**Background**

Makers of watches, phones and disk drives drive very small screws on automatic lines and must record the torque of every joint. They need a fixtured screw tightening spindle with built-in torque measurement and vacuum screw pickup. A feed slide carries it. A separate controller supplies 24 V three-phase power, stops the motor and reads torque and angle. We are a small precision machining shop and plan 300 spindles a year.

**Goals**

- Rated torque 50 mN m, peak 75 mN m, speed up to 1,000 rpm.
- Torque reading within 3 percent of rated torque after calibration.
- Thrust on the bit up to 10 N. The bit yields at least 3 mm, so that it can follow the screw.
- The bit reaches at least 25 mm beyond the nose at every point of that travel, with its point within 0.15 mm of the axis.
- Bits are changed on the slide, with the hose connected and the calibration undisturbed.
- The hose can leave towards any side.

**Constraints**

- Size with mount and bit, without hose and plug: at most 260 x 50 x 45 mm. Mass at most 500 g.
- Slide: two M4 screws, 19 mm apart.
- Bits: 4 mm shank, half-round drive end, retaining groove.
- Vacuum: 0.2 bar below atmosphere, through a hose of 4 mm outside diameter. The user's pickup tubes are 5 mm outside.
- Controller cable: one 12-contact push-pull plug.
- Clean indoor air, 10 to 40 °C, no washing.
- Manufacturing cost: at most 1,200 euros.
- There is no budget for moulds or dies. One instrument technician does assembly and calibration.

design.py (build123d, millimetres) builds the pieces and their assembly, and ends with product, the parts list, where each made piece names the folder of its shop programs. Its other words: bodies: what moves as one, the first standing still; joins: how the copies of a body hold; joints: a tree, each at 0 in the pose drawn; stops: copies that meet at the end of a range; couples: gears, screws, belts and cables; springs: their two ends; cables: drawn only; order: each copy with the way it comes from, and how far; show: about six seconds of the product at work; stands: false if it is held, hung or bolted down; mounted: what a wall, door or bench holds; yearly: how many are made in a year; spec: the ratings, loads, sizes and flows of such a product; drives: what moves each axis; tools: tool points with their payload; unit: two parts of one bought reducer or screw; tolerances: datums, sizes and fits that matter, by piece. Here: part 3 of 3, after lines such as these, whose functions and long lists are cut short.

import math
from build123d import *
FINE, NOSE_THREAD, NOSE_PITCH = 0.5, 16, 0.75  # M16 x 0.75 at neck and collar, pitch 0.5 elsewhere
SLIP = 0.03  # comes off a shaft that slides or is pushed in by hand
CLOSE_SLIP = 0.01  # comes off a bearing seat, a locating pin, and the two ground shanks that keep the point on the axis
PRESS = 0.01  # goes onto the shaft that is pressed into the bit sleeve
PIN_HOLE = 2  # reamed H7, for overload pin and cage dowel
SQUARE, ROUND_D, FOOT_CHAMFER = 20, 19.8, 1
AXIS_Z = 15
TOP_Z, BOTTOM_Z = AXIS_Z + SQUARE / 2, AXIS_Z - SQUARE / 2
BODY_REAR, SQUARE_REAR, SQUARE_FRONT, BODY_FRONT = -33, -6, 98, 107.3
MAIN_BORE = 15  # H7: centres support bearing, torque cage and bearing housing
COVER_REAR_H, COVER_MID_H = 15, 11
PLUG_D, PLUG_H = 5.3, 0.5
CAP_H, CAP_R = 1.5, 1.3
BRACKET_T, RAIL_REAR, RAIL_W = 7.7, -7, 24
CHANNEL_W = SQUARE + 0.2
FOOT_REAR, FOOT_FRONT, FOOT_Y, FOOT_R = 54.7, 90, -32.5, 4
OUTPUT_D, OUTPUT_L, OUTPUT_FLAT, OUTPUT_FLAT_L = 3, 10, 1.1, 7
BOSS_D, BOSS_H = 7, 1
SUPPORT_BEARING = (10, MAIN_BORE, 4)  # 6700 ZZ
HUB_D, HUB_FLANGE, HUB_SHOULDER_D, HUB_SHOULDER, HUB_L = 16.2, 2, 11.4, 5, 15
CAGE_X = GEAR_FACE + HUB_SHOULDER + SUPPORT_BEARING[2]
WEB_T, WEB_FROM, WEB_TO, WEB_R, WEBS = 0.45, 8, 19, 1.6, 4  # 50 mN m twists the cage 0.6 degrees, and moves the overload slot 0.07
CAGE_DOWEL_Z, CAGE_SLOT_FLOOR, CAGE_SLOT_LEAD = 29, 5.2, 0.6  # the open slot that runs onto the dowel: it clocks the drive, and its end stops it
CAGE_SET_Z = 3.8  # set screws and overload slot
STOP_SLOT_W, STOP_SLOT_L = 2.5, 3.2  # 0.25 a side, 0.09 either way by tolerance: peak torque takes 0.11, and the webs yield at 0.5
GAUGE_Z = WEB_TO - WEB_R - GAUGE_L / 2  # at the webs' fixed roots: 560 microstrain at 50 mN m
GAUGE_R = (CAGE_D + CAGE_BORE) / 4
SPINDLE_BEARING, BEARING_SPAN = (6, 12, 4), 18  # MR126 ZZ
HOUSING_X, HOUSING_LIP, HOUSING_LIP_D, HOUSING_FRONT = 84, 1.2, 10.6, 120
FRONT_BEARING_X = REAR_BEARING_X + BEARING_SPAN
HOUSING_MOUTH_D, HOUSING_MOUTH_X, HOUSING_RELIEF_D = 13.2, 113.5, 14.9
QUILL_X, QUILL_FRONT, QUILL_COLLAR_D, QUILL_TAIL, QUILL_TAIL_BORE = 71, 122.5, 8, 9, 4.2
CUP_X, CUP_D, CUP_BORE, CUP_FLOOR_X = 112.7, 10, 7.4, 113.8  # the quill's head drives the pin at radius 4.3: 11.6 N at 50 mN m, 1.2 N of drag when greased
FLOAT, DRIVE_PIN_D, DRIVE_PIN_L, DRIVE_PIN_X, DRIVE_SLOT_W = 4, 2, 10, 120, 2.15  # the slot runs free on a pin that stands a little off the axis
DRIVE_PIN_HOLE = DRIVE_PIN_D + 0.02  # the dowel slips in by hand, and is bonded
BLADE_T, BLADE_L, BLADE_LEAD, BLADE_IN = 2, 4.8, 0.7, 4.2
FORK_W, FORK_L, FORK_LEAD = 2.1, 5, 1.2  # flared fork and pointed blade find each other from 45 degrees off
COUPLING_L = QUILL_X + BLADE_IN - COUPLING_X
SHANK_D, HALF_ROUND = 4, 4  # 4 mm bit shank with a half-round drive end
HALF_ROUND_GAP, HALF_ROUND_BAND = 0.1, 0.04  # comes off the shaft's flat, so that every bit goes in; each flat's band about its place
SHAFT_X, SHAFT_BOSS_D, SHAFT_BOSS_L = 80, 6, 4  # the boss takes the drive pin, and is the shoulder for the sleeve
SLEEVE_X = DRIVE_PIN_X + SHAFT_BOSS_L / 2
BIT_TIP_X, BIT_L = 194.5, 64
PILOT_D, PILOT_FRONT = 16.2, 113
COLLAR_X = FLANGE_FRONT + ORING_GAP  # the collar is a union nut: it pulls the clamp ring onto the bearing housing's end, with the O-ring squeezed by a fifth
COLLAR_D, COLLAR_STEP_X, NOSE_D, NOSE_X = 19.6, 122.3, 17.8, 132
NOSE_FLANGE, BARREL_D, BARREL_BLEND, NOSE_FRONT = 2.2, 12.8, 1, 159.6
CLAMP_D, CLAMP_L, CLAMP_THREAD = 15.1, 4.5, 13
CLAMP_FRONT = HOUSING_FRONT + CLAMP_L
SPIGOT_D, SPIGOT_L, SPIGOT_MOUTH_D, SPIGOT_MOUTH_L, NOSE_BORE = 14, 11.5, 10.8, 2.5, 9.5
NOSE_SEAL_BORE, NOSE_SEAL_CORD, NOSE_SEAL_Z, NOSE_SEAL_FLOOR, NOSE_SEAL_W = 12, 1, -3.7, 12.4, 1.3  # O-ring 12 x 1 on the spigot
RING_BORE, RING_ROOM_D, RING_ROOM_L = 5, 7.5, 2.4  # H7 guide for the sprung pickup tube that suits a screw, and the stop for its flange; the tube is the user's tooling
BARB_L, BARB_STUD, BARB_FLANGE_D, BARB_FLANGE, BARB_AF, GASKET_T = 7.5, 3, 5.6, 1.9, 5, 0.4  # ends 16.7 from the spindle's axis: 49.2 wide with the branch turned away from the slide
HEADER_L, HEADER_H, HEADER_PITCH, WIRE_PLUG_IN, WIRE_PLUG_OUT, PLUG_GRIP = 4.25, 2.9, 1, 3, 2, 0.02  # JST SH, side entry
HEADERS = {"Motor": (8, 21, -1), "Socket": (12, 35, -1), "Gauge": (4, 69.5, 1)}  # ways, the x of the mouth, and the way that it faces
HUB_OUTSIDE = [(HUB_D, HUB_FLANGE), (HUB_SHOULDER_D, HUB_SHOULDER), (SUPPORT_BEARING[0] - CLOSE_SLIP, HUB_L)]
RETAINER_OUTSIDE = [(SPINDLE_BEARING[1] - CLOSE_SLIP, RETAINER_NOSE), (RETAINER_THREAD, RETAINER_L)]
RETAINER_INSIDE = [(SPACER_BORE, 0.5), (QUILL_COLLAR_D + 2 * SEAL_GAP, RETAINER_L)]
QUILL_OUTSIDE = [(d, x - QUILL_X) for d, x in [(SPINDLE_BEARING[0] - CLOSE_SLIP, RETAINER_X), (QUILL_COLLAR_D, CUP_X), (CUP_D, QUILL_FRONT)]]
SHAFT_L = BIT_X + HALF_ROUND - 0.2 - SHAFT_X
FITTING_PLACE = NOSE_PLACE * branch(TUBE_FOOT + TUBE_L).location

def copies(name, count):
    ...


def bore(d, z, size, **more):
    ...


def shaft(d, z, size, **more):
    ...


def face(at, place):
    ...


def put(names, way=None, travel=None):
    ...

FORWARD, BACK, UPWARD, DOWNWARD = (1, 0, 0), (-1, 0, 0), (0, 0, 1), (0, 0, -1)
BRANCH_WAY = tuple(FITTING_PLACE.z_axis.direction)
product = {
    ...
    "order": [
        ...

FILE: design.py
        {"group": "cartridge", "steps": [
            put("Bearing housing-1"), put(["Spindle bearing inner ring-1", "Spindle bearing outer ring-1"], FORWARD, 38), put("Bearing spacer-1", FORWARD, 34),
            put(["Spindle bearing inner ring-2", "Spindle bearing outer ring-2"], FORWARD, 20), put("Retaining ring-1", FORWARD, 16), put("@bit holder", FORWARD, 52),
            put("Wave washer-1", BACK, 18), put("Support washer-1", BACK, 18), put("Circlip-1", BACK, 18)]},
        {"group": "connector", "steps": [put("Connector block-1"), put(["Socket shell-1", "Socket insert-1", *copies("Socket contact", 12)], BACK, 14), put("Socket nut-1", FORWARD, 8)]},
        {"group": "board", "steps": [put("Amplifier board-1"), put([f"{name} header-1" for name in HEADERS], UPWARD, 6)]},
        {"group": "nose", "steps": [
            put("Vacuum housing-1"), put("Vacuum tube-1", BRANCH_WAY, 16), put("Fitting gasket-1", BRANCH_WAY, 8), put("Hose barb-1", BRANCH_WAY, 8), put("End ring-1", FORWARD, 6),
            put("Nose O-ring-1", BACK, 10), put("Nose collar-1", BACK, 14), put("Clamp ring-1", BACK, 16)]},
        put("Body-1"), put("@cartridge", FORWARD, 40), put("Cage dowel-1", UPWARD, 8), put("@drive", BACK, 120), put("Overload pin-1", UPWARD, 8), put(copies("Cage screw", 2), DOWNWARD, 10),
        put("Lead bush-1", UPWARD, 6), put("End cap-1", BACK, 8),
        put("Insulator-1", UPWARD, 5), put("@board", UPWARD, 8), put(copies("Standoff", 2), UPWARD, 10), put(copies("Board screw", 2), UPWARD, 10),
        put("@connector", UPWARD, 20), put(copies("Block screw", 2), UPWARD, 20),
        *[{"put": [f"{name} plug-1"], "path": [[facing * (WIRE_PLUG_IN + 0.5), 0, 0], [0, 0, 16]]} for name, (_, _, facing) in HEADERS.items()],
        put("Cover-1", UPWARD, 20), put([*copies("Rear cover screw", 2), *copies("Front cover screw", 2)], UPWARD, 20), put(copies("Screw plug", 2), UPWARD, 5),
        put("Label-1", UPWARD, 8), put("Calibration seal-1", (0, -1, 0), 5),
        put("O-ring-1", FORWARD, 90), put("@nose", FORWARD, 90),
        put("Bracket-1", DOWNWARD, 8), put(copies("Bracket screw", 6), DOWNWARD, 12),
    ],
    "show": [
        {"move": {"spindle": -90, "float": FLOAT}, "seconds": 1},
        {"move": {"spindle": 1710, "float": 2.5}, "seconds": 2.5, "steady": True},
        {"move": {"spindle": 1805, "float": 2.4}, "seconds": 1.5},
        {"move": {"spindle": 1795, "float": 0}, "seconds": 1},
    ],
    "tolerances": {
        "Body": {"general": "ISO 2768-mK", "datums": [[0, -SQUARE / 2, CAGE_X], [0, 0, CAGE_X]], "features": [
            bore(MAIN_BORE, CAGE_X, "H7", ra=0.8), *[face((side * SQUARE / 2, 0, CAGE_X), 0.05) for side in (1, -1)],
            *[{"at": [0, MAIN_BORE / 2 + 0.8, CAGE_X + z], "d": PIN_HOLE, "size": "H7", "position": 0.03} for z in (CAGE_SET_Z, CAGE_DOWEL_Z)]]},
        "Bracket": {"general": "ISO 2768-mK", "features": [face((FOOT_REAR, side * CHANNEL_W / 2, BOTTOM_Z + 1), 0.04) for side in (1, -1)]},
        "Torque cage": {"general": "ISO 2768-fH", "features": [
            bore(SUPPORT_BEARING[0], 1.5, "H6", position=0.03, ra=0.8), shaft(MAIN_BORE - SLIP, CAGE_DOWEL_Z - 3, "js7"),
            *[face((side * width / 2, GAUGE_R + 0.5, z), 0.02) for side in (1, -1) for width, z in ((STOP_SLOT_W, CAGE_SET_Z), (WEB_T, GAUGE_Z))],
            {"at": [0, GAUGE_R + 0.5, CAGE_DOWEL_Z], "d": PIN_HOLE, "size": "H9", "position": 0.03}]},
        "Overload pin": {"general": "ISO 2768-fH", "features": [shaft(PIN_HOLE - CLOSE_SLIP, 2, "js7")]},
        "Reaction hub": {"general": "ISO 2768-fH", "features": [shaft(HUB_OUTSIDE[-1][0], HUB_SHOULDER + 2, "js6", ra=0.8), bore(BOSS_D, 2, "H7")]},
        "Coupling": {"general": "ISO 2768-fH", "features": [bore(OUTPUT_D, 2, "H7"), *[face((side * BLADE_T / 2, 0, COUPLING_L - 2), 0.02) for side in (1, -1)]]},
        "Bearing housing": {"general": "ISO 2768-fH", "features": [
            bore(SPINDLE_BEARING[1], HOUSING_LIP + 2, "H6", position=0.02, ra=0.8), shaft(MAIN_BORE - SLIP, 8, "js7"), shaft(PILOT_D - SLIP, PILOT_FRONT - 1 - HOUSING_X, "js7"),
            face((0, (HOUSING_MOUTH_D + NOSE_THREAD) / 4, HOUSING_FRONT - HOUSING_X), 0.03)]},
        "Retaining ring": {"general": "ISO 2768-fH", "features": [shaft(RETAINER_OUTSIDE[0][0], 1, "js6"), bore(RETAINER_INSIDE[1][0], 2, "H7", position=0.02)]},
        "Quill": {"general": "ISO 2768-fH", "features": [
            shaft(QUILL_OUTSIDE[0][0], FRONT_BEARING_X + 1 - QUILL_X, "js6", ra=0.8), shaft(QUILL_COLLAR_D, CUP_X - 2 - QUILL_X, "h7"), bore(SHANK_D, FRONT_BEARING_X - QUILL_X, "H6", position=0.01, ra=0.4),
            *[face((side * DRIVE_SLOT_W / 2, (CUP_BORE + CUP_D) / 4, DRIVE_PIN_X - FLOAT / 2 - QUILL_X), 0.015) for side in (1, -1)],
            *[face((side * FORK_W / 2, (QUILL_TAIL_BORE + SPINDLE_BEARING[0]) / 4, FORK_L / 2), 0.02) for side in (1, -1)]]},
        "Spindle shaft": {"general": "ISO 2768-fH", "features": [
            shaft(SHANK_D - CLOSE_SLIP, 10, "js5", ra=0.2), shaft(SHANK_D + PRESS, SLEEVE_X + 4 - SHAFT_X, "js5"), {"at": [0, 1, DRIVE_PIN_X - SHAFT_X], "d": DRIVE_PIN_HOLE, "size": "H7", "position": 0.1},
            face((0, -HALF_ROUND_GAP, SHAFT_L - HALF_ROUND / 2), HALF_ROUND_BAND)]},
        "Bit sleeve": {"general": "ISO 2768-fH", "features": [bore(SHANK_D, 4, "H5", ra=0.2)]},
        "Bit": {"general": "ISO 2768-fH", "features": [shaft(SHANK_D - CLOSE_SLIP, 15, "js5", ra=0.2), face((0, 0, HALF_ROUND / 2), HALF_ROUND_BAND)]},
        "Nose collar": {"general": "ISO 2768-fH", "features": [
            bore(PILOT_D, 2, "H7"), bore(SPIGOT_D, NOSE_X + NOSE_SEAL_Z - COLLAR_X, "H7", ra=0.8), face((0, (SPIGOT_D + CLAMP_D) / 4, CLAMP_FRONT - COLLAR_X), 0.03)]},
        "Clamp ring": {"general": "ISO 2768-fH", "features": [face((0, (SPIGOT_D + CLAMP_D) / 4, CLAMP_L), 0.03)]},
        "Vacuum housing": {"general": "ISO 2768-fH", "features": [shaft(SPIGOT_D - SLIP, -1.5, "js7"), face((0, (CLAMP_THREAD + SPIGOT_D) / 4, CLAMP_FRONT - NOSE_X), 0.03)]},
        "End ring": {"general": "ISO 2768-fH", "features": [bore(RING_BORE, RING_ROOM_L + 1, "H7")]},
    },
    "stands": False,
    "mounted": ["Bracket-1"],
    "spec": {
        "size": [BIT_TIP_X - BODY_REAR + CAP_H, RAIL_W / 2 - FOOT_Y, TOP_Z + COVER_REAR_H + PLUG_H],
        "grams": 385,
        "volts": 24, "watts": 15,
        "mates": [["Bracket-1", "M4"]],
        "loads": [{"on": "Bit-1", "newtons": 10, "way": BACK, "at": [BIT_TIP_X, 0, AXIS_Z]}, {"joint": "spindle", "newton_metres": 0.075}],
        # suction: the 0.2 bar are under the atmosphere, not over it
        "flows": [{"of": "air", "bar": 0.2, "in": [NOSE_FRONT + 1, 0, AXIS_Z + (RING_BORE + SHANK_D) / 4], "out": list((FITTING_PLACE * Pos(0, 0, BARB_L - 1)).position)}],
    },
}
